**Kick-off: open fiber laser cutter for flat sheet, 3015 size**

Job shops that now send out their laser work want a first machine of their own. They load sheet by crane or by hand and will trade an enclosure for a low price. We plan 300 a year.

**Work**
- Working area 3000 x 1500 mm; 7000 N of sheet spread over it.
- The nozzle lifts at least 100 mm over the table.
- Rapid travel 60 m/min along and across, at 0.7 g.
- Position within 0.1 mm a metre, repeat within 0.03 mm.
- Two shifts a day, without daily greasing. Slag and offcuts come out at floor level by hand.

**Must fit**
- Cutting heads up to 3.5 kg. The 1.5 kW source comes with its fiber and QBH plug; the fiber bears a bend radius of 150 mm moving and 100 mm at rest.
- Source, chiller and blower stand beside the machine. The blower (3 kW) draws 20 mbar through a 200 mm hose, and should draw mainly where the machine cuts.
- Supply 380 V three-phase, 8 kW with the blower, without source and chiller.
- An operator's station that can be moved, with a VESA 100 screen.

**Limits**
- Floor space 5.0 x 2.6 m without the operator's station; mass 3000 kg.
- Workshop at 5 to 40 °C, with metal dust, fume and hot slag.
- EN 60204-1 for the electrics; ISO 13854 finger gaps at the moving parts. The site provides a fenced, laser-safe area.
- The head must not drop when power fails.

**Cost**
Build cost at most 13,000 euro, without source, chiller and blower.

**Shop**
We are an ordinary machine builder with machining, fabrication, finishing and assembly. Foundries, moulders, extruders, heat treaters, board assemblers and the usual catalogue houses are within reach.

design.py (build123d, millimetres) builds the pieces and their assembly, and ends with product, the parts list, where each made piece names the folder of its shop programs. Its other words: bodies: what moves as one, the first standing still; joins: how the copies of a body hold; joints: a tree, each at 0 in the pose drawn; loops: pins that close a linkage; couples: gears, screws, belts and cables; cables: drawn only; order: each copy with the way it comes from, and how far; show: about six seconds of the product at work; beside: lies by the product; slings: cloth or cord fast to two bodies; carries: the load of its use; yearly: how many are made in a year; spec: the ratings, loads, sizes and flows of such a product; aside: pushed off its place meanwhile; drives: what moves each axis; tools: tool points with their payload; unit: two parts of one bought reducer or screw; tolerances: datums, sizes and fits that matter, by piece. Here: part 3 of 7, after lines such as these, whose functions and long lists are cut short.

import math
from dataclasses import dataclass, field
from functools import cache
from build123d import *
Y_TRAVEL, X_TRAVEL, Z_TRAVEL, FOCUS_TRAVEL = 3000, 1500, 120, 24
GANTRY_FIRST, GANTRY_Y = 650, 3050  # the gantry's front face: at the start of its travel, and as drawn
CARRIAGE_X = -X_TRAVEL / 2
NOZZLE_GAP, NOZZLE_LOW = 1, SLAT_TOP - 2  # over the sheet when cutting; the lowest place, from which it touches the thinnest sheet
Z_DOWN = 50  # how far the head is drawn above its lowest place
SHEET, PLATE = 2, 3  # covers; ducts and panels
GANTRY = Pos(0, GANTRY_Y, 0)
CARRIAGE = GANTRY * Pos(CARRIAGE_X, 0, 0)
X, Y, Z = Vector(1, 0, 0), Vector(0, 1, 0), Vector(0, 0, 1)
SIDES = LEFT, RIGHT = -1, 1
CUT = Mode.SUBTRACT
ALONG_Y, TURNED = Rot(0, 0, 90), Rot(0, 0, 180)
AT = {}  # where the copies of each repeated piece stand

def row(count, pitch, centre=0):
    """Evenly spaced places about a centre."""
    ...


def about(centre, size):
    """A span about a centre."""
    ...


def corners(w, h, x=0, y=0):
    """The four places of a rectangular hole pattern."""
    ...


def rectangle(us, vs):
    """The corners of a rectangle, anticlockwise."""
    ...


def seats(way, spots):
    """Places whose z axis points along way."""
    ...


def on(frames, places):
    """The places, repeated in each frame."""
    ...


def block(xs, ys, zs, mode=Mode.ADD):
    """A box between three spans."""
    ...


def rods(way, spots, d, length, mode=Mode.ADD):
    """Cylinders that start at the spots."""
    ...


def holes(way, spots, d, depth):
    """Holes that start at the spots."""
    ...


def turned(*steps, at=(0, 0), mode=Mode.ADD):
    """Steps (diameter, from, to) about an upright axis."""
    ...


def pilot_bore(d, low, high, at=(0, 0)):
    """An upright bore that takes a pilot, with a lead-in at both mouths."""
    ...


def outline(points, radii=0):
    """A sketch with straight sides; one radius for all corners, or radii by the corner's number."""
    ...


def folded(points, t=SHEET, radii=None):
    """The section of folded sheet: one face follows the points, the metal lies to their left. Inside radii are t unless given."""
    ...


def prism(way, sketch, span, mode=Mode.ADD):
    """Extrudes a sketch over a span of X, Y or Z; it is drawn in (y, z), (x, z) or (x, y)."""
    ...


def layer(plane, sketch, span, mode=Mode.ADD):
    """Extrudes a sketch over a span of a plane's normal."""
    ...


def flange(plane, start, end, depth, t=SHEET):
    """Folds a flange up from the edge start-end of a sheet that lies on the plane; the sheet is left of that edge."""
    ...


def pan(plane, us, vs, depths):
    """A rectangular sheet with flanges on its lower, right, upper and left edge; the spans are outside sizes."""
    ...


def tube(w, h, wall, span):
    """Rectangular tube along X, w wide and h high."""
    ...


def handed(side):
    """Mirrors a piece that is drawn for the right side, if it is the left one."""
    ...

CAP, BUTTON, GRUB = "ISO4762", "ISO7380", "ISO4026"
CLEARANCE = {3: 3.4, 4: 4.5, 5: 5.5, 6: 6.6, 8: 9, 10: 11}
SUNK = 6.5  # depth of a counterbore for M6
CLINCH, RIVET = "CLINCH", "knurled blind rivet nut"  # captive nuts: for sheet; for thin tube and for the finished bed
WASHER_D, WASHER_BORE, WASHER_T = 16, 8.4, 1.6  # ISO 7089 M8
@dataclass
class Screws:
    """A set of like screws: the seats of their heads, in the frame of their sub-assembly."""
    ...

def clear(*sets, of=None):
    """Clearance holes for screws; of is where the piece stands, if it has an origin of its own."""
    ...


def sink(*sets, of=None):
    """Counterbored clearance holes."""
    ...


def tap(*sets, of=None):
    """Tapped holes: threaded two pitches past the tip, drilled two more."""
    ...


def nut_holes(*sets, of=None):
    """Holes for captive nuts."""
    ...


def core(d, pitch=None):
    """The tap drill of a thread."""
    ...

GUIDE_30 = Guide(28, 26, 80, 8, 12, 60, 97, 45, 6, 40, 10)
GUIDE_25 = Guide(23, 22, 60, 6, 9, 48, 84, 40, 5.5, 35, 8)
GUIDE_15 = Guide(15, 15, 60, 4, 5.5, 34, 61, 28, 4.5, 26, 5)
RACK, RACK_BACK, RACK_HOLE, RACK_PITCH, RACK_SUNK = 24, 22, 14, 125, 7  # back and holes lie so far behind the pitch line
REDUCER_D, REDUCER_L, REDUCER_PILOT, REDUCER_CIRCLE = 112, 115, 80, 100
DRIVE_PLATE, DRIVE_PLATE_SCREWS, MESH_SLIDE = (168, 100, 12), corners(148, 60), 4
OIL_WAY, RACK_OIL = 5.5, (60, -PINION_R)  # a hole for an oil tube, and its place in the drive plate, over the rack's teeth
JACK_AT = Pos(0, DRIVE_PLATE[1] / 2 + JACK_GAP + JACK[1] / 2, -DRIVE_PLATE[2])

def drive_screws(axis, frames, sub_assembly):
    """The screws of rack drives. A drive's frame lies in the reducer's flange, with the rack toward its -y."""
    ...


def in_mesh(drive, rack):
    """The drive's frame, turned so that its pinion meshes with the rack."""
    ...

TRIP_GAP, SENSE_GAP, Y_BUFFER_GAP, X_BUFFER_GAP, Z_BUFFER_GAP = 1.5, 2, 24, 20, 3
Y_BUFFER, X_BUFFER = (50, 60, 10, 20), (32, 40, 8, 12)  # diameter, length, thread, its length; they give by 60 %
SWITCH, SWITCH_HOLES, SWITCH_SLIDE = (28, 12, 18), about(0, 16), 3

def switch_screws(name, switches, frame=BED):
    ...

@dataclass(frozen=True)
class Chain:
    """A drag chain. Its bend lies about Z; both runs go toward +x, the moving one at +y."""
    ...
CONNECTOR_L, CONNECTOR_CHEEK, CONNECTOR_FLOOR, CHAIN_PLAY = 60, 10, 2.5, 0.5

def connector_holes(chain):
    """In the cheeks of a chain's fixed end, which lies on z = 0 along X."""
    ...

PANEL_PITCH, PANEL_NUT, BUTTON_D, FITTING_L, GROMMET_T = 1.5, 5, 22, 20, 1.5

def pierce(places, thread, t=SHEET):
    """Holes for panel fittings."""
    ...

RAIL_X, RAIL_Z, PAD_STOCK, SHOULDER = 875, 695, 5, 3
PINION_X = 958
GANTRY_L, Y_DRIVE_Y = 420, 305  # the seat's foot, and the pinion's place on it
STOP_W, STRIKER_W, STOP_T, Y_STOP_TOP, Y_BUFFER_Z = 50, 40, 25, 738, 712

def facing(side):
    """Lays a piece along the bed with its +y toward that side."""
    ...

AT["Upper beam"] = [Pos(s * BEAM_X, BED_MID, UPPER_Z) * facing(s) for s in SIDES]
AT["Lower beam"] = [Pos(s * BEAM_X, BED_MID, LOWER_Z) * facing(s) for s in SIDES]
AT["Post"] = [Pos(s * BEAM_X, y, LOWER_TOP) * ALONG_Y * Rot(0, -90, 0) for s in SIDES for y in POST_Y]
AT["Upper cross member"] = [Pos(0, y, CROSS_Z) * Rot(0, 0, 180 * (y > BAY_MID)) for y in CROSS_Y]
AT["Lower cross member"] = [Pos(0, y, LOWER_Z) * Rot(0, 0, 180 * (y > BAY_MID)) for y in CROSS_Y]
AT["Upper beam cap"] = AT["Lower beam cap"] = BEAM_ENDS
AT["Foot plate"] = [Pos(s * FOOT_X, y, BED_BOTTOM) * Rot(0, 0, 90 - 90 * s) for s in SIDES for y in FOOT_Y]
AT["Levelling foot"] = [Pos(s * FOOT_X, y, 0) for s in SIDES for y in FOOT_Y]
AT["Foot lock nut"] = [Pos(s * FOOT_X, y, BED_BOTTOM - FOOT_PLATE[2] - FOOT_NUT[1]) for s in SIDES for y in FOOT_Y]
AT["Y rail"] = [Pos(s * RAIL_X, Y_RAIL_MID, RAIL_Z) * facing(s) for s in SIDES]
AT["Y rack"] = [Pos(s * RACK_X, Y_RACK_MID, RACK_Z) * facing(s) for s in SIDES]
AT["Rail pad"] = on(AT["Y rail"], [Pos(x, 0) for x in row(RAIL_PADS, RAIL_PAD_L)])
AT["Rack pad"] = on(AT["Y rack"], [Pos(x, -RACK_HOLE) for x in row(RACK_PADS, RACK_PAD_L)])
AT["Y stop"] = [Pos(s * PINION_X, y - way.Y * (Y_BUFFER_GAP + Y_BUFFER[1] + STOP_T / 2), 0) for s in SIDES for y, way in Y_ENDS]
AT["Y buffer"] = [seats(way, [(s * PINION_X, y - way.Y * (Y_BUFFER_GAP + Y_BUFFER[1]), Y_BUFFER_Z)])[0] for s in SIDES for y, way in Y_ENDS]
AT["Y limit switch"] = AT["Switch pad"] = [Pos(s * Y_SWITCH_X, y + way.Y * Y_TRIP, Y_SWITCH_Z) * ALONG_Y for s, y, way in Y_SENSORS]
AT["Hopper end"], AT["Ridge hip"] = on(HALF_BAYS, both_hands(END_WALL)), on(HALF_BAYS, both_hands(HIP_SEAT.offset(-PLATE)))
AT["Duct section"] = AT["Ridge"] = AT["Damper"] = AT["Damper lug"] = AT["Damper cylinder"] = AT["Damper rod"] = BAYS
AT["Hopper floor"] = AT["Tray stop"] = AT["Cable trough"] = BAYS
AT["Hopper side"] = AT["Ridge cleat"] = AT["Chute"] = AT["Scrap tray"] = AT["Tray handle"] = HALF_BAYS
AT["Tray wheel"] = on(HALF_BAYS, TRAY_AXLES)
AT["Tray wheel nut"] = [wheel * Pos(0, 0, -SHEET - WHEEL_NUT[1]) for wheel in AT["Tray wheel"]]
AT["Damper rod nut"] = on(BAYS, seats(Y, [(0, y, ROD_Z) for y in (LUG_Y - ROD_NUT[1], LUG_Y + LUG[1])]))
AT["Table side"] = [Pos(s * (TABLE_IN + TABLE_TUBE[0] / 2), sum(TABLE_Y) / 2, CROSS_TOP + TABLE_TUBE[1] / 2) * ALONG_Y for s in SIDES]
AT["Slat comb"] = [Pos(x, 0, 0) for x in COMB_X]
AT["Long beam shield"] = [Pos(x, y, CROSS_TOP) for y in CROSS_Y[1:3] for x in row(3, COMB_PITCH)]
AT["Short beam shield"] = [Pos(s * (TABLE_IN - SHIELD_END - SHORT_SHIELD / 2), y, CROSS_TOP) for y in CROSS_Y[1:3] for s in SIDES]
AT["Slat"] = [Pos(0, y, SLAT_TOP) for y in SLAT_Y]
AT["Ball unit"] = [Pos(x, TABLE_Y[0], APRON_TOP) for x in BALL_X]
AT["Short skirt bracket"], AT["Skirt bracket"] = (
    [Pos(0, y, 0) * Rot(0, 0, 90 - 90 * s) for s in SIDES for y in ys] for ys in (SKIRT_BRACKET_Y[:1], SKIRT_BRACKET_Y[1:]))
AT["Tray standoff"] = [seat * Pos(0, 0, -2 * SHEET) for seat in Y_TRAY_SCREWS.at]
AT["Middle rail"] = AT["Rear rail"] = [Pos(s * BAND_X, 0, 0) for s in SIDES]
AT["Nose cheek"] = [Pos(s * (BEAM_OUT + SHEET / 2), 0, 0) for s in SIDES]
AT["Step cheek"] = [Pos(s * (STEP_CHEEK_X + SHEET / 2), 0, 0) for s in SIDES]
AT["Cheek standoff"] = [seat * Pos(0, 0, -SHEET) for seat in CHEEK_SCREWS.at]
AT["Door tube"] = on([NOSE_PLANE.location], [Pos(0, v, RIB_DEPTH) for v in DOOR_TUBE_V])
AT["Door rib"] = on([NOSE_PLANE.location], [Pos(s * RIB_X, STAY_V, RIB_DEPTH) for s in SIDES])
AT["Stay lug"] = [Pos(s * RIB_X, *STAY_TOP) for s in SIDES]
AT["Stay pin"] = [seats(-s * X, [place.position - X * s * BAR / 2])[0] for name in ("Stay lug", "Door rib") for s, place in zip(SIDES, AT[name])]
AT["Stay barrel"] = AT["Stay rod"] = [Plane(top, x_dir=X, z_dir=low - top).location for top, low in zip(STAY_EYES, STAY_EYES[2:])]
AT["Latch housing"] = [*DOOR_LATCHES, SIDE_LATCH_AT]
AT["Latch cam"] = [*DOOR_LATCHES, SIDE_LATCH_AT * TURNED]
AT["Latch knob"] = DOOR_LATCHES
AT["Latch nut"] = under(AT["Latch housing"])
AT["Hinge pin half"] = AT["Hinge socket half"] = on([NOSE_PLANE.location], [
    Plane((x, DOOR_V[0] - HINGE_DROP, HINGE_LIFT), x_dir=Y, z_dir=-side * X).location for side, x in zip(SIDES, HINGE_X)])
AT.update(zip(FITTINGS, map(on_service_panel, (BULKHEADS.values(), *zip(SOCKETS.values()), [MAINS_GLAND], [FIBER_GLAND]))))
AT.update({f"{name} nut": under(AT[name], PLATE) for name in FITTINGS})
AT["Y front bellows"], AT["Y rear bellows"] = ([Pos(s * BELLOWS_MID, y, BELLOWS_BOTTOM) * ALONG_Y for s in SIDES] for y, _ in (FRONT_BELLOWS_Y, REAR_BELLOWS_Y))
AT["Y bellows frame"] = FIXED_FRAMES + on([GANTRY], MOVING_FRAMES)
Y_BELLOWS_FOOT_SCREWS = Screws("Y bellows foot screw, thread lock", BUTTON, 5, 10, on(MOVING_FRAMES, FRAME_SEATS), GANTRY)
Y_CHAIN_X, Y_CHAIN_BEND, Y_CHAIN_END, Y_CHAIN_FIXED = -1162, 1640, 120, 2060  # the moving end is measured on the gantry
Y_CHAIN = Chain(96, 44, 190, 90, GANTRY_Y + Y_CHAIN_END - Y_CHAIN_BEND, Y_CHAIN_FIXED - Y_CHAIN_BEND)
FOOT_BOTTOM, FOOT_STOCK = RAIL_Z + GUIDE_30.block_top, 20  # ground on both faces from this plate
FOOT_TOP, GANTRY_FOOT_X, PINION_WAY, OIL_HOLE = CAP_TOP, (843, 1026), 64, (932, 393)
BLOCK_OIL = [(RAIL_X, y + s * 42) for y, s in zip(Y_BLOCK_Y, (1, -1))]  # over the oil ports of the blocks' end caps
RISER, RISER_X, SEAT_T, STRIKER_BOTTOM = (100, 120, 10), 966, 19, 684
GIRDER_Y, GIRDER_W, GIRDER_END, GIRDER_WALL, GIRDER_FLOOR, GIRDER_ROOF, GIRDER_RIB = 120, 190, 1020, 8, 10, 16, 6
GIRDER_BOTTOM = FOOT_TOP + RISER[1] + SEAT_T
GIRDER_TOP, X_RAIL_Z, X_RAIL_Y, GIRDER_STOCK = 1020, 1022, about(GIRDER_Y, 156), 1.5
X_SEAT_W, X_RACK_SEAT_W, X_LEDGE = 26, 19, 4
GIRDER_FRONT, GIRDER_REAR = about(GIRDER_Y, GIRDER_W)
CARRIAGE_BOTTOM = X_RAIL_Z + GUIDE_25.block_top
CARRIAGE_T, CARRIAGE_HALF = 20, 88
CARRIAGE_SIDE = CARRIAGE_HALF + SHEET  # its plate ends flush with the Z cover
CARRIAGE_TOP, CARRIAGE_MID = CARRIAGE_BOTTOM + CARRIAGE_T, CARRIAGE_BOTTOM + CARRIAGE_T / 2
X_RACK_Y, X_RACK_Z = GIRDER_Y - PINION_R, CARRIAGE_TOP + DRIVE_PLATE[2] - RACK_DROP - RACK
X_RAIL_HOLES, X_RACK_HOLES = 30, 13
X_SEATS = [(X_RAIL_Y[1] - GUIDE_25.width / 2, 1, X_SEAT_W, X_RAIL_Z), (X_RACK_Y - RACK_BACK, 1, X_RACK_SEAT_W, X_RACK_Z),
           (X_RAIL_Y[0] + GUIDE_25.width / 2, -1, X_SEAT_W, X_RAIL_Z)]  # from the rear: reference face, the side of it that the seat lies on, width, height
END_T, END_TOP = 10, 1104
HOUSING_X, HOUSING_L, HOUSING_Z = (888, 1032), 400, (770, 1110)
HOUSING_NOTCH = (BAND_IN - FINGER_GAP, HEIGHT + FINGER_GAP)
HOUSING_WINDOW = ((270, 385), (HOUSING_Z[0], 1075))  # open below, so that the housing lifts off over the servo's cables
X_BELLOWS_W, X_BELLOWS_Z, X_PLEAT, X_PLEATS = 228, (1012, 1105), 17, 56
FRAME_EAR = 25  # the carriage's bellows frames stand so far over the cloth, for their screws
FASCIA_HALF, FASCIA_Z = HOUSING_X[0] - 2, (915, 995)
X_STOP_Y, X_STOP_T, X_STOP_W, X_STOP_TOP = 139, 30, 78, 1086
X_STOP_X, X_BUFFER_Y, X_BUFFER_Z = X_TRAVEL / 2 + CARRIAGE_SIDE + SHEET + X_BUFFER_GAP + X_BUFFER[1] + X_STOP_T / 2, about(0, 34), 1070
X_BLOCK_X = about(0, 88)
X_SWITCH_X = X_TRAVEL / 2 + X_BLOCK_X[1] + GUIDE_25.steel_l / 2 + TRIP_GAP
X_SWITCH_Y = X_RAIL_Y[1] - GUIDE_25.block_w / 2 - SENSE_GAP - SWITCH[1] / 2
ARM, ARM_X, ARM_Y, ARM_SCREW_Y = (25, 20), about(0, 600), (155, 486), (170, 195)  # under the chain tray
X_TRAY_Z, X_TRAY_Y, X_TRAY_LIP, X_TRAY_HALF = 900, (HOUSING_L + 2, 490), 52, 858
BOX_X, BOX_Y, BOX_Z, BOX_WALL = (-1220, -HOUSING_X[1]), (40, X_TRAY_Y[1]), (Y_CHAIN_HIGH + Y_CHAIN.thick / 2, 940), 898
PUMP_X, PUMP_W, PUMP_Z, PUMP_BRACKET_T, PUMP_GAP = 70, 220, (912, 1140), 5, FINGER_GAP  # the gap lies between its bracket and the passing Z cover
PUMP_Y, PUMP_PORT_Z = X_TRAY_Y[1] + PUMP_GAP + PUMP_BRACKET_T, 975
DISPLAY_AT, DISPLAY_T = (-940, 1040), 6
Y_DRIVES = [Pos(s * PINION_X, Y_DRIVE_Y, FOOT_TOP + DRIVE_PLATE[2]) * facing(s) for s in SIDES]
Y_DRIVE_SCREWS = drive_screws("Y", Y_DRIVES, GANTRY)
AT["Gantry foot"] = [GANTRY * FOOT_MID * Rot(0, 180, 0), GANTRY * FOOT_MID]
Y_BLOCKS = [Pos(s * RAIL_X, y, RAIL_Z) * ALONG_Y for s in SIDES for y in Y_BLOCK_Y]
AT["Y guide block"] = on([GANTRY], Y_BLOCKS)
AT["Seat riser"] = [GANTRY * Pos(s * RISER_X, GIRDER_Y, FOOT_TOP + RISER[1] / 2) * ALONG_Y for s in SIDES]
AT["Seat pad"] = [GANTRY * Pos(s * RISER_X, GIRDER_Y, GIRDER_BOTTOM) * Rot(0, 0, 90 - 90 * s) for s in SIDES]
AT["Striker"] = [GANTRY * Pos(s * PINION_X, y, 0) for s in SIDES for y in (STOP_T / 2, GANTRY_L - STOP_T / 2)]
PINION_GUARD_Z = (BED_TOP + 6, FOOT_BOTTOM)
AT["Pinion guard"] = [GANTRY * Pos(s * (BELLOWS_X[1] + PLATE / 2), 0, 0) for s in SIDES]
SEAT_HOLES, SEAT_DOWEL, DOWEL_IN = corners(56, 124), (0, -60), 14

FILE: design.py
AT["Beam dowel"] = on(AT["Seat pad"], [Pos(*SEAT_DOWEL, -DOWEL_IN)])
AT["X rail"] = [GANTRY * Pos(0, y, X_RAIL_Z) for y in X_RAIL_Y]
X_RACK_AT = GANTRY * Pos(0, X_RACK_Y, X_RACK_Z)
GIRDER_ENDS = [Pos(s * GIRDER_END, GIRDER_Y, 0) * Rot(0, 0, 90 - 90 * s) for s in SIDES]
AT["Beam end plate"] = on([GANTRY], GIRDER_ENDS)
X_STOPS = [Pos(s * X_STOP_X, X_STOP_Y, X_STOP_TOP) * Rot(0, 0, 90 + 90 * s) for s in SIDES]
X_BUFFER_SPOTS = [(X_STOP_T / 2, y, X_BUFFER_Z - X_STOP_TOP) for y in X_BUFFER_Y]
X_SWITCHES = [Pos(s * X_SWITCH_X, X_SWITCH_Y, GIRDER_TOP) for s in SIDES]
AT["X stop"], AT["X limit switch"] = on([GANTRY], X_STOPS), on([GANTRY], X_SWITCHES)
AT["X buffer"] = on(AT["X stop"], seats(X, X_BUFFER_SPOTS))
AT["Tray arm"] = [GANTRY * Pos(x, 0, GIRDER_BOTTOM) for x in ARM_X]
AT["Housing inner wall"] = [GANTRY * Pos(s * (HOUSING_X[0] + SHEET / 2), 0, 0) for s in SIDES]
X_FRAMES_FIXED = [end * TURNED for end in GIRDER_ENDS]
X_FRAMES_MOVING = [Pos(s * CARRIAGE_SIDE, GIRDER_Y, 0) * Rot(0, 0, 90 - 90 * s) for s in SIDES]
AT["X bellows frame"], AT["X bellows carriage frame"] = on([GANTRY], X_FRAMES_FIXED), on([CARRIAGE], X_FRAMES_MOVING)
LEFT_BELLOWS_X = (SHEET - GIRDER_END, CARRIAGE_X - CARRIAGE_SIDE - SHEET)
RIGHT_BELLOWS_X = (CARRIAGE_X + CARRIAGE_SIDE + SHEET, GIRDER_END - SHEET)
LEFT_BELLOWS_AT, RIGHT_BELLOWS_AT = (GANTRY * Pos(x, GIRDER_Y, X_BELLOWS_Z[0]) for x, _ in (LEFT_BELLOWS_X, RIGHT_BELLOWS_X))
GIRDER_HEART = (GIRDER_BOTTOM + GIRDER_FLOOR + GIRDER_TOP - GIRDER_ROOF) / 2  # where the ribs cross

Y_BLOCK_SCREWS = Screws("Y block screw", CAP, 8, 30, on(Y_BLOCKS, [Pos(u, v, FOOT_TOP + WASHER_T - RAIL_Z) for u, v, _ in GUIDE_30.block_holes]),
                        GANTRY, washer=True)
GIRDER_SCREWS = Screws("Beam screw", CAP, 10, 25, on([GANTRY.inverse() * pad for pad in AT["Seat pad"]], [Pos(*p, GIRDER_FLOOR) for p in SEAT_HOLES]), GANTRY)
X_RAIL_SCREWS = Screws("X rail screw", CAP, 6, 25, [Pos(x, y, X_RAIL_Z + GUIDE_25.seat) for y in X_RAIL_Y for x in row(X_RAIL_HOLES, GUIDE_25.pitch)], GANTRY)
X_RACK_SCREWS = Screws("X rack screw", CAP, 6, 30, [Pos(x, X_RACK_Y - RACK_HOLE, X_RACK_Z + RACK - RACK_SUNK) for x in row(X_RACK_HOLES, RACK_PITCH)], GANTRY)
END_SCREWS = Screws("End plate screw, thread lock", CAP, 6, 16, on(GIRDER_ENDS, seats(X, [(END_T - SUNK, y - GIRDER_Y, z) for y, z in (
    *((y, GIRDER_TOP - GIRDER_ROOF / 2) for y in X_RAIL_Y), (GIRDER_Y, GIRDER_HEART))])), GANTRY)
X_STOP_SCREWS = Screws("X stop screw", CAP, 6, 70, on(X_STOPS, [Pos(*p, -SUNK) for p in corners(X_STOP_T - 16, X_STOP_W - 16)]), GANTRY)
X_SWITCH_SCREWS = switch_screws("X switch screw", X_SWITCHES, GANTRY)
ARM_SCREWS = Screws("Tray arm screw", CAP, 6, 30, seats(-Z, [(x, y, GIRDER_BOTTOM - ARM[1]) for x in ARM_X for y in ARM_SCREW_Y]), GANTRY)
ARM_TRAY_SCREWS = Screws("Tray floor screw, thread lock", BUTTON, 5, 12, [Pos(x, 380, X_TRAY_Z) for x in ARM_X], GANTRY)
X_BELLOWS_SCREWS = Screws("X bellows screw, thread lock", CAP, 4, 12, on(GIRDER_ENDS, seats(X, [  # from outside, through the end plates
    (END_T / 2, y, CARRIAGE_MID) for y in about(0, 100)])), GANTRY, CLINCH, END_T / 2)
HOUSING_SEATS = [(y, z) for y in about(0, 120) for z in (920, 1090)]
HOUSING_SCREWS = Screws("Housing screw, thread lock", BUTTON, 6, 12, [  # the lower left pair also holds the chain box
    end * seats(X, [(END_T + SHEET * (2 if s == LEFT and z < BOX_Z[1] else 1), y, z)])[0] for s, end in zip(SIDES, GIRDER_ENDS) for y, z in HOUSING_SEATS], GANTRY)
FASCIA_SCREWS = Screws("Fascia screw, thread lock", BUTTON, 5, 10, seats(-Y, [(x, GIRDER_FRONT - SHEET, z) for x in row(4, 550) for z in FASCIA_Z]), GANTRY)
X_TRAY_SCREWS = Screws("X chain tray screw, thread lock", BUTTON, 6, 12, seats(Y, [(x, GIRDER_REAR + SHEET, X_TRAY_Z + 65) for x in row(4, 480)]), GANTRY)
LID_SCREWS = Screws("Chain box lid screw, thread lock", BUTTON, 5, 8, seats(-X, [
    (BOX_X[0] - SHEET, y, BOX_WALL - 14) for y in (BOX_Y[0] + 50, BOX_Y[1] - 50)]), GANTRY, CLINCH)
Y_CHAIN_SCREWS = Screws("Y chain screw, thread lock", BUTTON, 5, 12, [
    Pos(Y_CHAIN_X + w, u + Y_CHAIN_BEND - GANTRY_Y, BOX_Z[0] + SHEET) for u, w in Y_CHAIN.end_holes], GANTRY)
PUMP_SCREWS = Screws("Oil pump screw, nylon patch", BUTTON, 5, 10, seats(Y, [
    (x, PUMP_Y + PLATE, z) for x, z in corners(PUMP_W - 24, 130, PUMP_X, 1000)]), GANTRY)
PUMP_BRACKET_SCREWS = Screws("Pump bracket screw", CAP, 6, 16, seats(-Z, [
    (x, y, GIRDER_BOTTOM - PUMP_BRACKET_T) for x in about(PUMP_X, PUMP_W - 60) for y in ARM_SCREW_Y]), GANTRY)
DISPLAY_SCREWS = Screws("Display screw", BUTTON, 4, 12, seats(-Y, [(x, -DISPLAY_T, DISPLAY_AT[1]) for x in about(DISPLAY_AT[0], 76)]), GANTRY, CLINCH, DISPLAY_T)
GANTRY_STOP_AT = GANTRY * Pos(BOX_X[1] - 32, 330, BOX_Z[1] + SHEET)
SIGNAL_BOX_AT, SIGNAL_BOX_H, SIGNAL_PORTS = Pos(-600, 250, X_TRAY_Z), 20, row(6, 20)
LEAD_X, LEAD_Y, LEAD_Z, LEAD_HOLE_D = 780, 167, 992, 11  # a limit switch's lead goes down through the beam's roof and out at its back
LEAD_WAYS = ((Z, [(s * LEAD_X, LEAD_Y, GIRDER_TOP) for s in SIDES], GIRDER_ROOF), (Y, [(s * LEAD_X, GIRDER_REAR, LEAD_Z) for s in SIDES], GIRDER_WALL))
AT["Beam grommet"] = on([GANTRY], [seat for way, spots, _ in LEAD_WAYS for seat in seats(way, spots)])
SIGNAL_BOX_SCREWS = Screws("Signal box screw", CAP, 4, 25, on([SIGNAL_BOX_AT], [Pos(x, 0, SIGNAL_BOX_H) for x in about(0, 130)]), GANTRY, CLINCH, SIGNAL_BOX_H)


@cache
def make_gantry_foot():
    """Drawn for the right side; turned over, it is the left one."""
    half = (FOOT_TOP - FOOT_BOTTOM) / 2
    with BuildPart() as foot:
        prism(Z, outline(rectangle(GANTRY_FOOT_X, (0, GANTRY_L)), 3), (-half, half))
        turned((PINION_WAY, -half, half), at=(PINION_X, Y_DRIVE_Y), mode=CUT)
        holes(Z, [(*p, -half) for p in (OIL_HOLE, *BLOCK_OIL)], OIL_WAY, 2 * half)  # over the rack's teeth and both blocks
        for screws, d in ((Y_BLOCK_SCREWS, CLEARANCE[8]), (Y_DRIVE_SCREWS[2], 8), (Y_DRIVE_SCREWS[4], 5), (Y_BELLOWS_FOOT_SCREWS, 5)):
            holes(Z, [(seat.position.X, seat.position.Y, -half) for seat in screws.at], d, 2 * half)
    return foot.part


@cache
def make_seat_riser():
    with BuildPart() as riser:
        tube(*RISER, about(0, GIRDER_W))
    return riser.part


@cache
def make_seat_pad():
    with BuildPart() as pad:
        prism(Z, outline(rectangle(about(0, RISER[0] - 16), about(0, GIRDER_W - 20)), 3), (-SEAT_T, 0))
        holes(-Z, [(*p, 0) for p in SEAT_HOLES], GIRDER_SCREWS.d, SEAT_T)
        holes(-Z, [(*SEAT_DOWEL, 0)], 8, SEAT_T)
    return pad.part


@cache
def make_striker():
    """Meets the buffer."""
    with BuildPart() as striker:
        block(about(0, STRIKER_W), about(0, STOP_T), (STRIKER_BOTTOM, FOOT_BOTTOM))
    return striker.part


@cache
def make_pinion_guard():
    """Hangs from a gantry foot and closes the gap between the two bellows against fingers and dust."""
    with BuildPart() as guard:
        prism(X, outline(rectangle((0, GANTRY_L), PINION_GUARD_Z), {0: 5, 1: 5}), about(0, PLATE))
    return guard.part


def girder_section(stock=0):
    """The beam's extrusion in (y, z): its outline and its six hollows. stock lies on the underside, on the seats and on their shoulders,
    which are extruded to one height, so that the beam lies on them while its underside is faced."""
    def seat(edge, way, w, z):
        far, face, back, top = edge + way * w, edge + way * stock, edge - way * X_LEDGE, (X_RACK_Z if stock else z) + SHOULDER
        return [(far, GIRDER_TOP), (far, z + stock), (face, z + stock), (face, top), (back, top), (back, GIRDER_TOP)][::way]

    skin = [(GIRDER_FRONT, GIRDER_BOTTOM - stock), (GIRDER_REAR, GIRDER_BOTTOM - stock), (GIRDER_REAR, GIRDER_TOP),
            *[point for sizes in X_SEATS for point in seat(*sizes)], (GIRDER_FRONT, GIRDER_TOP)]
    low, high, web, boss = GIRDER_BOTTOM + GIRDER_FLOOR, GIRDER_TOP - GIRDER_ROOF, 34, 8
    hollows = [rectangle((GIRDER_FRONT + GIRDER_WALL, GIRDER_Y - web - GIRDER_RIB), (low, high)),
               rectangle((GIRDER_Y + web + GIRDER_RIB, GIRDER_REAR - GIRDER_WALL), (low, high))]
    for s in SIDES:
        tall = s * (high - low) / 2
        hollows.append([(GIRDER_Y + s * boss, GIRDER_HEART + v) for v in (-4, 4)] + [(GIRDER_Y + s * web, GIRDER_HEART + v * (abs(tall) - 5)) for v in (1, -1)])
        hollows.append([(GIRDER_Y + u, GIRDER_HEART + s * boss) for u in (-2, 2)] + [(GIRDER_Y + u * (web - 4), GIRDER_HEART + tall) for u in (1, -1)])
    return skin, hollows


def make_gantry_beam():
    skin, hollows = girder_section()
    with BuildPart() as beam:
        prism(X, outline(skin), (-GIRDER_END, GIRDER_END))
        for hollow in hollows:
            prism(X, outline(hollow), (-GIRDER_END, GIRDER_END), CUT)
        tap(X_RAIL_SCREWS, X_RACK_SCREWS, X_STOP_SCREWS, X_SWITCH_SCREWS, END_SCREWS, FASCIA_SCREWS, X_TRAY_SCREWS, ARM_SCREWS, PUMP_BRACKET_SCREWS)
        clear(GIRDER_SCREWS)
        holes(Z, [seat.position for seat in GIRDER_SCREWS.at], 18, X_RAIL_Z - GIRDER_BOTTOM)  # ways for screw and key
        for way, spots, wall in LEAD_WAYS:
            holes(-way, spots, LEAD_HOLE_D, wall)
        dowels = [(GANTRY.inverse() * dowel).position for dowel in AT["Beam dowel"]]
        holes(Z, dowels, 8, DOWEL_IN + GIRDER_FLOOR)
        holes(-Z, [(p.X, p.Y, X_RAIL_Z + SHOULDER) for p in dowels], LEAD_HOLE_D, X_RAIL_Z + SHOULDER - GIRDER_TOP + GIRDER_ROOF)  # ways for the reamer
    return beam.part


@cache
def make_beam_end_plate():
    with BuildPart() as plate:
        prism(X, outline(rectangle(about(0, X_BELLOWS_W - 28), (GIRDER_BOTTOM + 1, END_TOP)), 5), (0, END_T))
        sink(END_SCREWS, X_BELLOWS_SCREWS, of=AT["Beam end plate"][1])
        holes(X, [(0, y, z) for y, z in HOUSING_SEATS], HOUSING_SCREWS.d, END_T)
    return plate.part


@cache
def make_x_stop():
    with BuildPart() as stop:
        block(about(0, X_STOP_T), about(0, X_STOP_W), (GIRDER_TOP - X_STOP_TOP, 0))
        thread, stud = X_BUFFER[2:]
        holes(-X, X_BUFFER_SPOTS, thread, stud + 2)
        holes(-X, X_BUFFER_SPOTS, core(thread), stud + 4)
        sink(X_STOP_SCREWS, of=AT["X stop"][0])
    return stop.part


@cache
def make_x_bellows_frame(on_carriage):
    """The cloth is bonded to it, and comes off with it: its screws are reached from outside."""
    low, high = X_BELLOWS_Z
    with BuildPart() as frame:
        prism(X, outline(rectangle(about(0, X_BELLOWS_W), (low, high + FRAME_EAR * on_carriage)), 2), (0, SHEET))
        block((0, SHEET), about(0, GIRDER_W + 4), (low, CARRIAGE_BOTTOM), CUT)
        if on_carriage:
            clear(X_BELLOWS_CARRIAGE_SCREWS, of=AT["X bellows carriage frame"][0])
        else:
            nut_holes(X_BELLOWS_SCREWS, of=AT["X bellows frame"][0])
            holes(X, [(0, y, z) for y, z in HOUSING_SEATS if z > low], CLEARANCE[HOUSING_SCREWS.d], SHEET)  # room for the tips of the housing's screws
    return frame.part


def make_housing_hood(side):
    """Front, top and back of an end housing."""
    with BuildPart() as hood:
        prism(X, folded(rectangle((0, HOUSING_L), HOUSING_Z)[1:] + [(0, HOUSING_Z[0])]), (HOUSING_X[0] + SHEET, HOUSING_X[1] - SHEET))
        block((HOUSING_NOTCH[0], HOUSING_X[1]), (0, HOUSING_L), (HOUSING_Z[0], HOUSING_NOTCH[1]), CUT)
        handed(side)
        if side == LEFT:
            nut_holes(DISPLAY_SCREWS)
            holes(Y, [(DISPLAY_AT[0], 0, DISPLAY_AT[1] - 34)], 9, SHEET)
    return hood.part


AT["Housing outer wall"] = [GANTRY * Pos(s * (HOUSING_X[1] - SHEET / 2), 0, 0) for s in SIDES]


@cache
def make_housing_outer_wall():
    with BuildPart() as wall:
        prism(X, outline(rectangle((0, HOUSING_L), (HOUSING_NOTCH[1], HOUSING_Z[1])), {2: 2 * SHEET, 3: 2 * SHEET}), about(0, SHEET))
        clear(HOUSING_SCREWS, of=AT["Housing outer wall"][1])
    return wall.part


@cache
def make_housing_inner_wall():
    with BuildPart() as wall:
        prism(X, outline(rectangle((GIRDER_Y + X_BELLOWS_W / 2 + 4, HOUSING_L), HOUSING_Z), {2: 2 * SHEET}), about(0, SHEET))
        prism(X, outline(rectangle(*HOUSING_WINDOW), {2: 15, 3: 15}), about(0, SHEET), CUT)
    return wall.part


def make_display():
    """Shows the nozzle's height."""
    x, z = DISPLAY_AT
    with BuildPart() as display:
        prism(Y, outline(rectangle(about(x, 90), about(z, 84)), 4), (-DISPLAY_T, 0))
        block(about(x, 60), (-DISPLAY_T, 1 - DISPLAY_T), about(z + 8, 44), CUT)
        clear(DISPLAY_SCREWS)
    return display.part


def make_fascia():
    front, bottom = GIRDER_FRONT - SHEET, GIRDER_BOTTOM - 2 * SHEET
    with BuildPart() as fascia:
        prism(X, folded([(front, X_BELLOWS_Z[0] - 2), (front, bottom), (front + 30, bottom)]), (-FASCIA_HALF, FASCIA_HALF))
        clear(FASCIA_SCREWS)
    return fascia.part


def make_x_chain_tray():
    """Takes the X chain and the cables to the right servo; its rear strip passes behind both housings."""
    floor = X_TRAY_Z - SHEET
    lip = [(X_TRAY_Y[1], floor), (X_TRAY_Y[1], floor + X_TRAY_LIP)]
    with BuildPart() as tray:
        prism(X, folded([(GIRDER_REAR, X_TRAY_Z + 80), (GIRDER_REAR, floor), *lip]), (-X_TRAY_HALF, X_TRAY_HALF))
        prism(X, folded([(X_TRAY_Y[0], floor), *lip]), about(0, 2 * HOUSING_X[1] - 2))
        clear(X_TRAY_SCREWS, ARM_TRAY_SCREWS, X_CHAIN_END_SCREWS)
        nut_holes(SIGNAL_BOX_SCREWS)
    return tray.part


@cache
def make_tray_arm():
    with BuildPart() as arm:
        block(about(0, ARM[0]), ARM_Y, (-ARM[1], 0))
        clear(ARM_SCREWS, of=AT["Tray arm"][0])
        tap(ARM_TRAY_SCREWS, of=AT["Tray arm"][0])
    return arm.part


def make_chain_box():
    """Takes the Y chain's moving end and leads its cables round the left housing."""
    floor = Plane.XY.offset(BOX_Z[0])
    base = rectangle((BOX_X[0] + 2 * SHEET, BOX_X[1] - 2 * SHEET), (BOX_Y[0] + 2 * SHEET, BOX_Y[1] - 2 * SHEET))
    high = BOX_Z[1] - BOX_Z[0]
    with BuildPart() as box:
        layer(floor, outline(base), (0, SHEET))
        flange(floor, base[0], base[1], high)
        flange(floor, base[1], (base[1][0], HOUSING_L - 5), high)
        flange(floor, base[2], base[3], high)
        flange(floor, base[3], base[0], BOX_WALL - BOX_Z[0])
        layer(floor, outline(rectangle(about(Y_CHAIN_X, 80), (Y_CHAIN_END + 10, Y_CHAIN_END + 190)), 10), (0, SHEET), CUT)
        clear(HOUSING_SCREWS, Y_CHAIN_SCREWS)
        nut_holes(LID_SCREWS)
    return box.part


def make_chain_box_lid():
    top, outside = BOX_Z[1] + SHEET, BOX_X[0] - SHEET
    with BuildPart() as lid:
        prism(Y, folded([(BOX_X[1] - 1, top), (outside, top), (outside, BOX_WALL - 28)]), BOX_Y)
        clear(LID_SCREWS)
        pierce([GANTRY.inverse() * GANTRY_STOP_AT], BUTTON_D)
    return lid.part


def make_pump_bracket():
    """Reaches from the beam's underside, under the chain tray, up behind the way of the Z cover."""
    t, bottom = PUMP_BRACKET_T, GIRDER_BOTTOM - PUMP_BRACKET_T
    with BuildPart() as bracket:
        prism(X, folded([(ARM_Y[0], bottom), (PUMP_Y, bottom), (PUMP_Y, PUMP_Z[1])], t), about(PUMP_X, PUMP_W))
        prism(Y, outline(rectangle(about(PUMP_X, 150), about(PUMP_PORT_Z, 50)), 10), (PUMP_Y - t, PUMP_Y), CUT)  # for the oil tubes
        holes(-Z, [seat.position for seat in X_CHAIN_END_SCREWS.at], 14, t)
        clear(PUMP_BRACKET_SCREWS)
        tap(PUMP_SCREWS)
    return bracket.part


def make_oil_pump():
    """Timer and motor over a clear tank, on a back plate."""
    back = PUMP_Y + PLATE
    with BuildPart() as pump:
        block(about(PUMP_X, PUMP_W), (PUMP_Y, back), PUMP_Z)
        prism(Z, outline(rectangle(about(PUMP_X, 170), (back - 1, back + 100)), {2: 20, 3: 20}), (X_TRAY_Z + 55, 1080))
        prism(Z, outline(rectangle(about(PUMP_X, 180), (PUMP_Y, back + 105)), {2: 10, 3: 10}), (1080, 1150))
        turned((40, 1150, 1165), at=(PUMP_X - 40, back + 50))
        clear(PUMP_SCREWS)
    return pump.part


def make_signal_box():
    with BuildPart() as box:
        prism(Z, outline(rectangle(about(0, 145), about(0, 30)), 8), (0, SIGNAL_BOX_H))
        rods(Z, [(x, 0, SIGNAL_BOX_H) for x in SIGNAL_PORTS], 14, 8)
        clear(SIGNAL_BOX_SCREWS, of=GANTRY * SIGNAL_BOX_AT)
    return box.part


# ---------------------------------------------------------------- carriage: x is measured from its middle
Z_BASE_Y, Z_BASE_Z, CARRIAGE_REAR = (-18, 2), (875, 1216), 232
GUSSET_T, GUSSET_L = 16, 64
GUSSET_X = CARRIAGE_HALF - GUSSET_T / 2
Z_RAIL_X, Z_RAIL_HOLES, Z_SCREW_Y = about(0, 110), 5, Z_BASE_Y[0] - 25
Z_RAIL_MID, Z_BLOCK_Z, Z_ENDS = 1030, (965, 1075), (-Z_DOWN, Z_TRAVEL - Z_DOWN)
SCREW_D, SCREW_LEAD, SCREW_Z = 16, 10, (922, 1130)
SUPPORT_W, SUPPORT_H, SUPPORT_SHOULDER, SUPPORT_HOLES, SUPPORT_PAIR = 60, 43, 31, 46, 13  # BK12 and BF12
UPPER_SUPPORT_Z, LOWER_SUPPORT_Z = (SCREW_Z[1], SCREW_Z[1] + 25), (SCREW_Z[0] - 22, SCREW_Z[0] - 2)
COUPLING_D, COUPLING_Z = 32, (1176, 1212)
MOTOR_PLATE_T, MOTOR_PLATE_W, MOTOR_PLATE_FRONT = 12, 92, -73
Z_MOTOR, Z_MOTOR_L, Z_MOTOR_PILOT, Z_MOTOR_CIRCLE, Z_SHAFT = 60, 150, 50, 70, (14, 30)
Z_MOTOR_Z = Z_BASE_Z[1] + MOTOR_PLATE_T
Z_COVER_Y, Z_COVER_Z, Z_COVER_BROW, Z_COVER_FOOT = (-76, X_TRAY_Y[1]), (X_BELLOWS_Z[1] + 3, 1400), 1210, 860
Z_GUARD_TOP, RAIL_PIN_OUT = 893, 3
DISTRIBUTOR, DISTRIBUTOR_Z, X_BLOCK_OIL = (80, 24, 20), 1150, [(x, y) for y in X_RAIL_Y for x in about(0, 16)]
Z_LID_END, Z_LID_FLANGE = 190, 22
Z_SWITCH_X = Z_RAIL_X[1] + GUIDE_15.block_w / 2 + SENSE_GAP + SWITCH[1] / 2
Z_SWITCH_Z = [z + end + s * (GUIDE_15.steel_l / 2 + TRIP_GAP) for z, end, s in zip(Z_BLOCK_Z, Z_ENDS, SIDES)]

X_CHAIN_Y, X_CHAIN_BEND, X_CHAIN_END, X_CHAIN_FIXED = 438, 90, 40, 0  # the moving end is measured on the carriage
X_CHAIN = Chain(70, 36, 170, 60, X_CHAIN_BEND - CARRIAGE_X - X_CHAIN_END, X_CHAIN_BEND - X_CHAIN_FIXED)
X_CHAIN_LOW = X_TRAY_Z + CONNECTOR_FLOOR + CHAIN_PLAY + X_CHAIN.thick / 2
X_CHAIN_HIGH = X_CHAIN_LOW + 2 * X_CHAIN.radius
X_CHAIN_AT = GANTRY * Plane((X_CHAIN_BEND, X_CHAIN_Y, X_CHAIN_LOW + X_CHAIN.radius), x_dir=-X, z_dir=Y).location
X_CHAIN_END_AT = Pos(X_CHAIN_FIXED + CONNECTOR_L / 2, X_CHAIN_Y, X_TRAY_Z)
SHELF_Z = X_CHAIN_HIGH - X_CHAIN.thick / 2

X_DRIVE = Pos(0, GIRDER_Y, CARRIAGE_TOP + DRIVE_PLATE[2])
X_DRIVE_SCREWS = drive_screws("X", [X_DRIVE], CARRIAGE)
X_BLOCKS = [Pos(x, y, X_RAIL_Z) for y in X_RAIL_Y for x in X_BLOCK_X]
AT["X guide block"] = on([CARRIAGE], X_BLOCKS)
AT["Gusset"] = [CARRIAGE * Pos(s * GUSSET_X, Z_BASE_Y[1], CARRIAGE_TOP) for s in SIDES]
Z_DOWELS = seats(Y, [(x, Z_BASE_Y[1] - 10, CARRIAGE_MID) for x in about(0, 152)])
AT["Z base dowel"] = on([CARRIAGE], Z_DOWELS)
Z_RAILS = [Plane((x, Z_BASE_Y[0], Z_RAIL_MID), x_dir=Z, z_dir=-Y).location for x in Z_RAIL_X]
AT["Z rail"] = on([CARRIAGE], Z_RAILS)
Z_RAIL_PINS = seats(Y, [(Z_RAIL_X[0] + (GUIDE_15.width + 5) / 2, Z_BASE_Y[0] - RAIL_PIN_OUT, z) for z in about(Z_RAIL_MID, 240)])  # the reference rail lies against them
AT["Z rail pin"] = on([CARRIAGE], Z_RAIL_PINS)
DISTRIBUTOR_AT = CARRIAGE * Plane((0, CARRIAGE_REAR, DISTRIBUTOR_Z), x_dir=X, z_dir=-Y).location
SCREW_AXIS = Pos(0, Z_SCREW_Y, 0)

Z_MOTOR_AT = SCREW_AXIS * Pos(0, 0, Z_MOTOR_Z) * facing(RIGHT)
Z_SWITCHES = [Plane((Z_SWITCH_X, Z_BASE_Y[0], z), x_dir=Z, z_dir=-Y).location for z in Z_SWITCH_Z]
AT["Z limit switch"] = on([CARRIAGE], Z_SWITCHES)

X_BLOCK_SCREWS = Screws("X block screw", CAP, 6, 20, on(X_BLOCKS, [Pos(u, v, CARRIAGE_TOP - SUNK - X_RAIL_Z) for u, v, _ in GUIDE_25.block_holes]), CARRIAGE)
X_BELLOWS_CARRIAGE_SCREWS = Screws("X bellows carriage screw, thread lock", BUTTON, 4, 8, on(X_FRAMES_MOVING, seats(X, [
    (SHEET, y, X_BELLOWS_Z[1] + FRAME_EAR - 10) for y in about(0, 80)])), CARRIAGE, CLINCH)
Z_GUARD_SCREWS = Screws("Z guard screw, thread lock", BUTTON, 4, 10, seats(Y, [(x, Z_BASE_Y[1] + SHEET, Z_GUARD_TOP - 9) for x in about(0, 64)]), CARRIAGE)
Z_BASE_SCREWS = Screws("Z base screw", CAP, 6, 25, seats(-Y, [(x, Z_BASE_Y[0] + SUNK, CARRIAGE_MID) for x in row(3, 40)]), CARRIAGE)
GUSSET_SCREWS = Screws("Gusset screw", CAP, 6, 25, seats(-Y, [(s * GUSSET_X, Z_BASE_Y[0] + SUNK, z) for s in SIDES for z in (1110, 1196)]), CARRIAGE)
GUSSET_FOOT_SCREWS = Screws("Gusset foot screw", CAP, 6, 25, seats(-Z, [(s * GUSSET_X, 50, CARRIAGE_BOTTOM + SUNK) for s in SIDES]), CARRIAGE)
Z_RAIL_SCREWS = Screws("Z rail screw", CAP, 4, 16, on(Z_RAILS, [Pos(x, 0, GUIDE_15.seat) for x in row(Z_RAIL_HOLES, GUIDE_15.pitch)]), CARRIAGE)
SUPPORT_SCREWS = Screws("Screw support screw", CAP, 6, 40, seats(-Y, [
    (x, Z_BASE_Y[0] - SUPPORT_SHOULDER, z) for z in (sum(LOWER_SUPPORT_Z) / 2, *about(sum(UPPER_SUPPORT_Z) / 2, SUPPORT_PAIR))
    for x in about(0, SUPPORT_HOLES)]), CARRIAGE)
MOTOR_PLATE_SCREWS = Screws("Z motor plate screw", CAP, 6, 25, [Pos(x, sum(Z_BASE_Y) / 2, Z_MOTOR_Z) for x in about(0, MOTOR_PLATE_W - 16)], CARRIAGE)
Z_MOTOR_SCREWS = Screws("Z motor screw, thread lock", CAP, 5, 16, on([Z_MOTOR_AT], [Pos(*p, 8) for p in corners(*[Z_MOTOR_CIRCLE / math.sqrt(2)] * 2)]), CARRIAGE)
Z_SWITCH_SCREWS = switch_screws("Z switch screw", Z_SWITCHES, CARRIAGE)
SHELF_SCREWS = Screws("Chain shelf screw, thread lock", CAP, 6, 16, seats(Y, [(x, CARRIAGE_REAR + PLATE, CARRIAGE_MID) for x in row(3, 44)]), CARRIAGE)
X_CHAIN_SCREWS = Screws("X chain screw, thread lock", BUTTON, 5, 12, seats(-Z, [
    (X_CHAIN_BEND - CARRIAGE_X - u, X_CHAIN_Y + w, SHELF_Z - PLATE) for u, w in X_CHAIN.end_holes]), CARRIAGE)
X_CHAIN_END_SCREWS = Screws("X chain end screw, thread lock", BUTTON, 5, 12, on([X_CHAIN_END_AT * Pos(0, 0, -SHEET)], seats(-Z, connector_holes(X_CHAIN))), GANTRY)
Z_COVER_SCREWS = Screws("Z cover screw, thread lock", BUTTON, 4, 10, [seat for s in SIDES for seat in seats(s * X, [
    (s * (CARRIAGE_HALF + SHEET), y, z) for y, z in ((sum(Z_BASE_Y) / 2, 940), (18, 1170), (42, 1142))])], CARRIAGE)
Z_LID_SCREWS = Screws("Z lid screw, thread lock", BUTTON, 4, 8, [seat for s in SIDES for seat in seats(s * X, [
    (s * (CARRIAGE_HALF + SHEET), y, Z_COVER_Z[1] - 13) for y in (-30, 150)])], CARRIAGE, CLINCH)

DRIVES = on([GANTRY], Y_DRIVES) + [CARRIAGE * X_DRIVE]  # left Y, right Y, X
MESHED = [in_mesh(drive, rack) for drive, rack in zip(DRIVES, AT["Y rack"] + [X_RACK_AT])]
MOTOR_AT = Pos(0, 0, REDUCER_L)
AT["Drive plate"] = AT["Reducer case"] = AT["Reducer input"] = DRIVES
AT["Reducer output"], AT["Y pinion"], X_PINION_AT = MESHED, MESHED[:2], MESHED[2]
AT["Jack block"] = on(DRIVES, [JACK_AT])
AT["Y motor"] = AT["Y motor rotor"] = on(DRIVES[:2], [MOTOR_AT])
X_MOTOR_AT = DRIVES[2] * MOTOR_AT


def make_carriage_plate():
    with BuildPart() as plate:
        prism(Z, outline(rectangle(about(0, 2 * CARRIAGE_SIDE), (Z_BASE_Y[1], CARRIAGE_REAR))), (CARRIAGE_BOTTOM, CARRIAGE_TOP))
        turned((PINION_WAY, CARRIAGE_BOTTOM, CARRIAGE_TOP), at=(0, GIRDER_Y), mode=CUT)
        sink(X_BLOCK_SCREWS, GUSSET_FOOT_SCREWS)
        tap(X_DRIVE_SCREWS[2], X_DRIVE_SCREWS[4], Z_BASE_SCREWS, SHELF_SCREWS)
        holes(Z, [(*p, CARRIAGE_BOTTOM) for p in X_BLOCK_OIL], OIL_WAY, CARRIAGE_T)
        holes(Z, [(RACK_OIL[0], X_RACK_Y, CARRIAGE_BOTTOM)], CLEARANCE[8], CARRIAGE_T)
        holes(Y, [dowel.position for dowel in Z_DOWELS], 5, 23)
    return plate.part


def make_z_base():
    with BuildPart() as base:
        prism(Y, outline(rectangle(about(0, 2 * CARRIAGE_HALF), Z_BASE_Z)), Z_BASE_Y)
        sink(Z_BASE_SCREWS, GUSSET_SCREWS)
        tap(Z_RAIL_SCREWS, SUPPORT_SCREWS, MOTOR_PLATE_SCREWS, Z_SWITCH_SCREWS, Z_COVER_SCREWS, Z_GUARD_SCREWS)
        holes(Y, [(pin.position.X, Z_BASE_Y[0], pin.position.Z) for pin in Z_DOWELS + Z_RAIL_PINS], 5, Z_BASE_Y[1] - Z_BASE_Y[0])
    return base.part


def make_z_guard():
    """Closes the Z cover from below, so that spatter stays off the rails and the screw."""
    back = Z_BASE_Y[1] + SHEET
    with BuildPart() as guard:
        prism(X, folded([(Z_COVER_Y[0], Z_COVER_FOOT), (back, Z_COVER_FOOT), (back, Z_GUARD_TOP)]), about(0, 2 * CARRIAGE_HALF - 1))
        clear(Z_GUARD_SCREWS)
    return guard.part


@cache
def make_gusset():
    """Braces the Z base on the carriage plate; the cover's holes go through, so that it fits either side."""
    high = Z_BASE_Z[1] - CARRIAGE_TOP
    with BuildPart() as gusset:
        prism(X, outline([(0, 0), (GUSSET_L, 0), (GUSSET_L, 45), (24, high), (0, high)]), about(0, GUSSET_T))
        tap(GUSSET_SCREWS, GUSSET_FOOT_SCREWS, of=AT["Gusset"][1])
        spots = [seat.position for seat in Z_COVER_SCREWS.seen_from(AT["Gusset"][1])]
        holes(X, [(-GUSSET_T / 2, p.Y, p.Z) for p in spots if p.X > 0 and p.Y > 0], Z_COVER_SCREWS.d, GUSSET_T)
    return gusset.part


def make_screw_support(zs, bearing):
    """Bearing block of the ball screw."""
    with BuildPart() as support:
        block(about(0, SUPPORT_W), (Z_BASE_Y[0] - SUPPORT_SHOULDER, Z_BASE_Y[0]), zs)
        block(about(0, 34), (Z_BASE_Y[0] - SUPPORT_H, Z_BASE_Y[0]), zs)
        turned((20.1, *zs), (bearing + 0.1, zs[0] + 3, zs[1] - 3), at=(0, Z_SCREW_Y), mode=CUT)
        clear(SUPPORT_SCREWS)
    return support.part


def make_support_bearing(zs, bearing, bore):
    """Inner rings and balls of a bearing block."""
    with BuildPart() as rings:
        turned((20, *zs), (bearing, zs[0] + 3.05, zs[1] - 3.05))
        turned((bore, *zs), mode=CUT)
    return rings.part


def make_ball_screw():
    """16 x 10, with its ends machined for BK12 and BF12; the track is left plain"""
    with BuildPart() as screw:
        turned((10, LOWER_SUPPORT_Z[0], SCREW_Z[0]), (SCREW_D, *SCREW_Z), (12, SCREW_Z[1], UPPER_SUPPORT_Z[1] + 14), (10, SCREW_Z[1], COUPLING_Z[0] + 14))
    return screw.part


def make_coupling():
    low, high = COUPLING_Z
    with BuildPart() as coupling:
        turned((COUPLING_D, low, low + 14), (COUPLING_D - 6, low + 14, high - 14), (COUPLING_D, high - 14, high))
        turned((10, low, high), (Z_SHAFT[0], high - 15, high), mode=CUT)
    return coupling.part


def make_z_motor_plate():
    with BuildPart() as plate:
        prism(Z, outline(rectangle(about(0, MOTOR_PLATE_W), (MOTOR_PLATE_FRONT, Z_BASE_Y[1])), 4), (Z_BASE_Z[1], Z_MOTOR_Z))
        pilot_bore(Z_MOTOR_PILOT, Z_BASE_Z[1], Z_MOTOR_Z, at=(0, Z_SCREW_Y))
        clear(MOTOR_PLATE_SCREWS)
        holes(Z, [(seat.position.X, seat.position.Y, Z_BASE_Z[1]) for seat in Z_MOTOR_SCREWS.at], Z_MOTOR_SCREWS.d, MOTOR_PLATE_T)  # tapped through
    return plate.part


def make_chain_shelf():
    """Carries the X chain's moving end."""
    with BuildPart() as shelf:
        points = [(Z_COVER_Y[1] - 4, SHELF_Z), (CARRIAGE_REAR, SHELF_Z), (CARRIAGE_REAR, CARRIAGE_BOTTOM)]
        prism(X, folded(points, PLATE), about(0, 2 * CARRIAGE_HALF - 16))
        clear(SHELF_SCREWS, X_CHAIN_SCREWS)
        nut_holes(DISTRIBUTOR_SCREWS, of=CARRIAGE)
    return shelf.part


def make_z_cover_hood():
    """The fixed rear part, through which the Z chain leaves."""
    rear = Z_COVER_Y[1]
    with BuildPart() as hood:
        prism(X, folded([(rear, Z_COVER_Z[0]), (rear, Z_COVER_Z[1]), (Z_LID_END + 1, Z_COVER_Z[1])]), about(0, 2 * CARRIAGE_HALF))
        way = rectangle(about(0, Z_CHAIN.width + 2), about(Z_CHAIN_REAR, Z_CHAIN.thick + 4))
        prism(Z, outline(way, 1), (Z_COVER_Z[1] - SHEET, Z_COVER_Z[1]), CUT)
        nut_holes(Z_CHAIN_END_SCREWS)
    return hood.part


def make_z_cover_lid():
    """Comes off over the X and Z motors, with all cables left in place."""
    front, top = Z_COVER_Y[0], Plane((0, 0, Z_COVER_Z[1]), x_dir=-X, z_dir=-Z)
    with BuildPart() as lid:
        prism(X, folded([(front + 10, Z_COVER_Z[1]), (front, Z_COVER_Z[1]), (front, Z_COVER_BROW)]), about(0, 2 * CARRIAGE_HALF))
        layer(top, outline(rectangle(about(0, 2 * CARRIAGE_HALF - 4 * SHEET), (front + 10, Z_LID_END))), (0, SHEET))
        pan(top, about(0, 2 * CARRIAGE_HALF), (front + 14, Z_LID_END), (0, Z_LID_FLANGE, 0, Z_LID_FLANGE))
        nut_holes(Z_LID_SCREWS)
    return lid.part


def make_z_cover_side(side):
    front, rear = Z_COVER_Y
    points = [(front, Z_COVER_FOOT), (Z_BASE_Y[1], Z_COVER_FOOT), (Z_BASE_Y[1], Z_COVER_Z[0]), (rear, Z_COVER_Z[0]), (rear, Z_COVER_Z[1]), (front, Z_COVER_Z[1])]
    with BuildPart() as wall:
        prism(X, outline(points, {0: 5, 4: 2 * SHEET, 5: 2 * SHEET}), (side * CARRIAGE_HALF, side * (CARRIAGE_HALF + SHEET)))
        clear(Z_COVER_SCREWS, Z_LID_SCREWS)
        nut_holes(X_BELLOWS_CARRIAGE_SCREWS)
        if side == RIGHT:
            way = rectangle(about(X_CHAIN_Y, X_CHAIN.width + 4), about(X_CHAIN_HIGH, X_CHAIN.thick + 4))
            prism(X, outline(way, 1), (0, 2 * CARRIAGE_HALF), CUT)
    return wall.part


# ---------------------------------------------------------------- head slide and cutting head
SLIDE_HALF, SLIDE_Z, SLIDE_T, SLIDE_WEB, SLIDE_WAY = 75, (930, 1120), 32, 12, 76
SLIDE_BACK = Z_BASE_Y[0] - GUIDE_15.block_top
SLIDE_FRONT = SLIDE_BACK - SLIDE_T
NUT_BLOCK_W, NUT_BLOCK_Z, NUT_D, NUT_FLANGE, NUT_L = 52, (990, 1030), 28, 10, 42
Z_PADS = (LOWER_SUPPORT_Z[1], NUT_BLOCK_Z[1] - NUT_L + Z_ENDS[0] - Z_BUFFER_GAP), (NUT_BLOCK_Z[1] + NUT_FLANGE + Z_ENDS[1] + Z_BUFFER_GAP, UPPER_SUPPORT_Z[0])
NUT_HOLES = corners(*[38 / math.sqrt(2)] * 2)
HEAD_PLATE_HALF, HEAD_PLATE_T, HEAD_PLATE_Z = 65, 10, (900, 1390)
HEAD_BACK = SLIDE_FRONT - HEAD_PLATE_T
HEAD_W, HEAD_DEPTH, HEAD_BODY, HEAD_EARS, HEAD_EAR_T, HEAD_H = 90, 84, (82, 357), corners(106, 98, 0, 249), 8, 400  # measured up from the nozzle's tip
BEAM_AXIS_Y, NOZZLE_Z = HEAD_BACK - HEAD_DEPTH / 2, NOZZLE_LOW + Z_DOWN
HEAD_AT = Pos(0, BEAM_AXIS_Y, NOZZLE_Z)
LENS_Z, LENS_CELL, PLUG_TOP, PORTS = 190, (44, 30), 500, corners(66, 50)
PLUG_PORTS = [(x, 0) for x in about(0, 66)]
HOOD_Z, HOOD_FRONT, HOOD_RADIUS = (1105, HEAD_PLATE_Z[1]), HEAD_BACK - HEAD_DEPTH - 10, 30

Z_CHAIN_TOP, Z_CHAIN_END, Z_CHAIN_TAIL = 1770, 1345, 1372
Z_CHAIN_CENTRE = Z_CHAIN_TOP - 190
Z_CHAIN = Chain(56, 30, 175, 45, Z_CHAIN_CENTRE - Z_CHAIN_END, Z_CHAIN_CENTRE - Z_CHAIN_TAIL)
Z_CHAIN_REAR = BEAM_AXIS_Y + 2 * Z_CHAIN.radius
Z_CHAIN_AT = CARRIAGE * Plane((0, BEAM_AXIS_Y + Z_CHAIN.radius, Z_CHAIN_CENTRE), x_dir=-Z, z_dir=-X).location
SPACER_FRONT, SPACER_H = BEAM_AXIS_Y + Z_CHAIN.thick / 2, 44
COLLAR_H, COLLAR_FOOT = 50, 4
JUNCTION_X, JUNCTION_Y, JUNCTION_H = (40, 74), (-71, -51), 10  # shares the oil out on the slide
JUNCTION_TOP = SLIDE_Z[1] + JUNCTION_H
JUNCTION_SCREWS = Screws("Oil junction screw, thread lock", BUTTON, 4, 20, [Pos(JUNCTION_X[1] - 8, sum(JUNCTION_Y) / 2, JUNCTION_TOP)], CARRIAGE)
AMPLIFIER, AMPLIFIER_Y, AMPLIFIER_Z = (34, 40, 22), -122, 1325
AMPLIFIER_AT = CARRIAGE * Plane((-HEAD_PLATE_HALF - SHEET, AMPLIFIER_Y, AMPLIFIER_Z), x_dir=-Y, z_dir=-X).location

Z_BLOCKS = [rail * Pos(z - Z_RAIL_MID, 0, 0) for rail in Z_RAILS for z in Z_BLOCK_Z]
AT["Z guide block"] = on([CARRIAGE], Z_BLOCKS)
Z_BLOCK_SCREWS = Screws("Z block screw", CAP, 4, 30, on(Z_BLOCKS, [Pos(u, v, w + SLIDE_T - SUNK) for u, v, w in GUIDE_15.block_holes]), CARRIAGE)
NUT_SCREWS = Screws("Ball nut screw", CAP, 5, 20, on([SCREW_AXIS], [Pos(*p, NUT_BLOCK_Z[1] + NUT_FLANGE) for p in NUT_HOLES]), CARRIAGE)
NUT_BLOCK_SCREWS = Screws("Nut block screw", CAP, 5, 16, seats(-Y, [(x, SLIDE_FRONT + 5.5, z) for x, z in corners(41, 22, 0, sum(NUT_BLOCK_Z) / 2)]), CARRIAGE)
HEAD_PLATE_SCREWS = Screws("Head plate screw, thread lock", CAP, 6, 14, seats(-Y, [
    (x, HEAD_BACK + SUNK, z) for x, z in corners(52, 150, 0, sum(SLIDE_Z) / 2)]), CARRIAGE)
HEAD_SCREWS = Screws("Head screw", CAP, 5, 16, seats(-Y, [(x, HEAD_BACK - HEAD_EAR_T, NOZZLE_Z + z) for x, z in HEAD_EARS]), CARRIAGE)
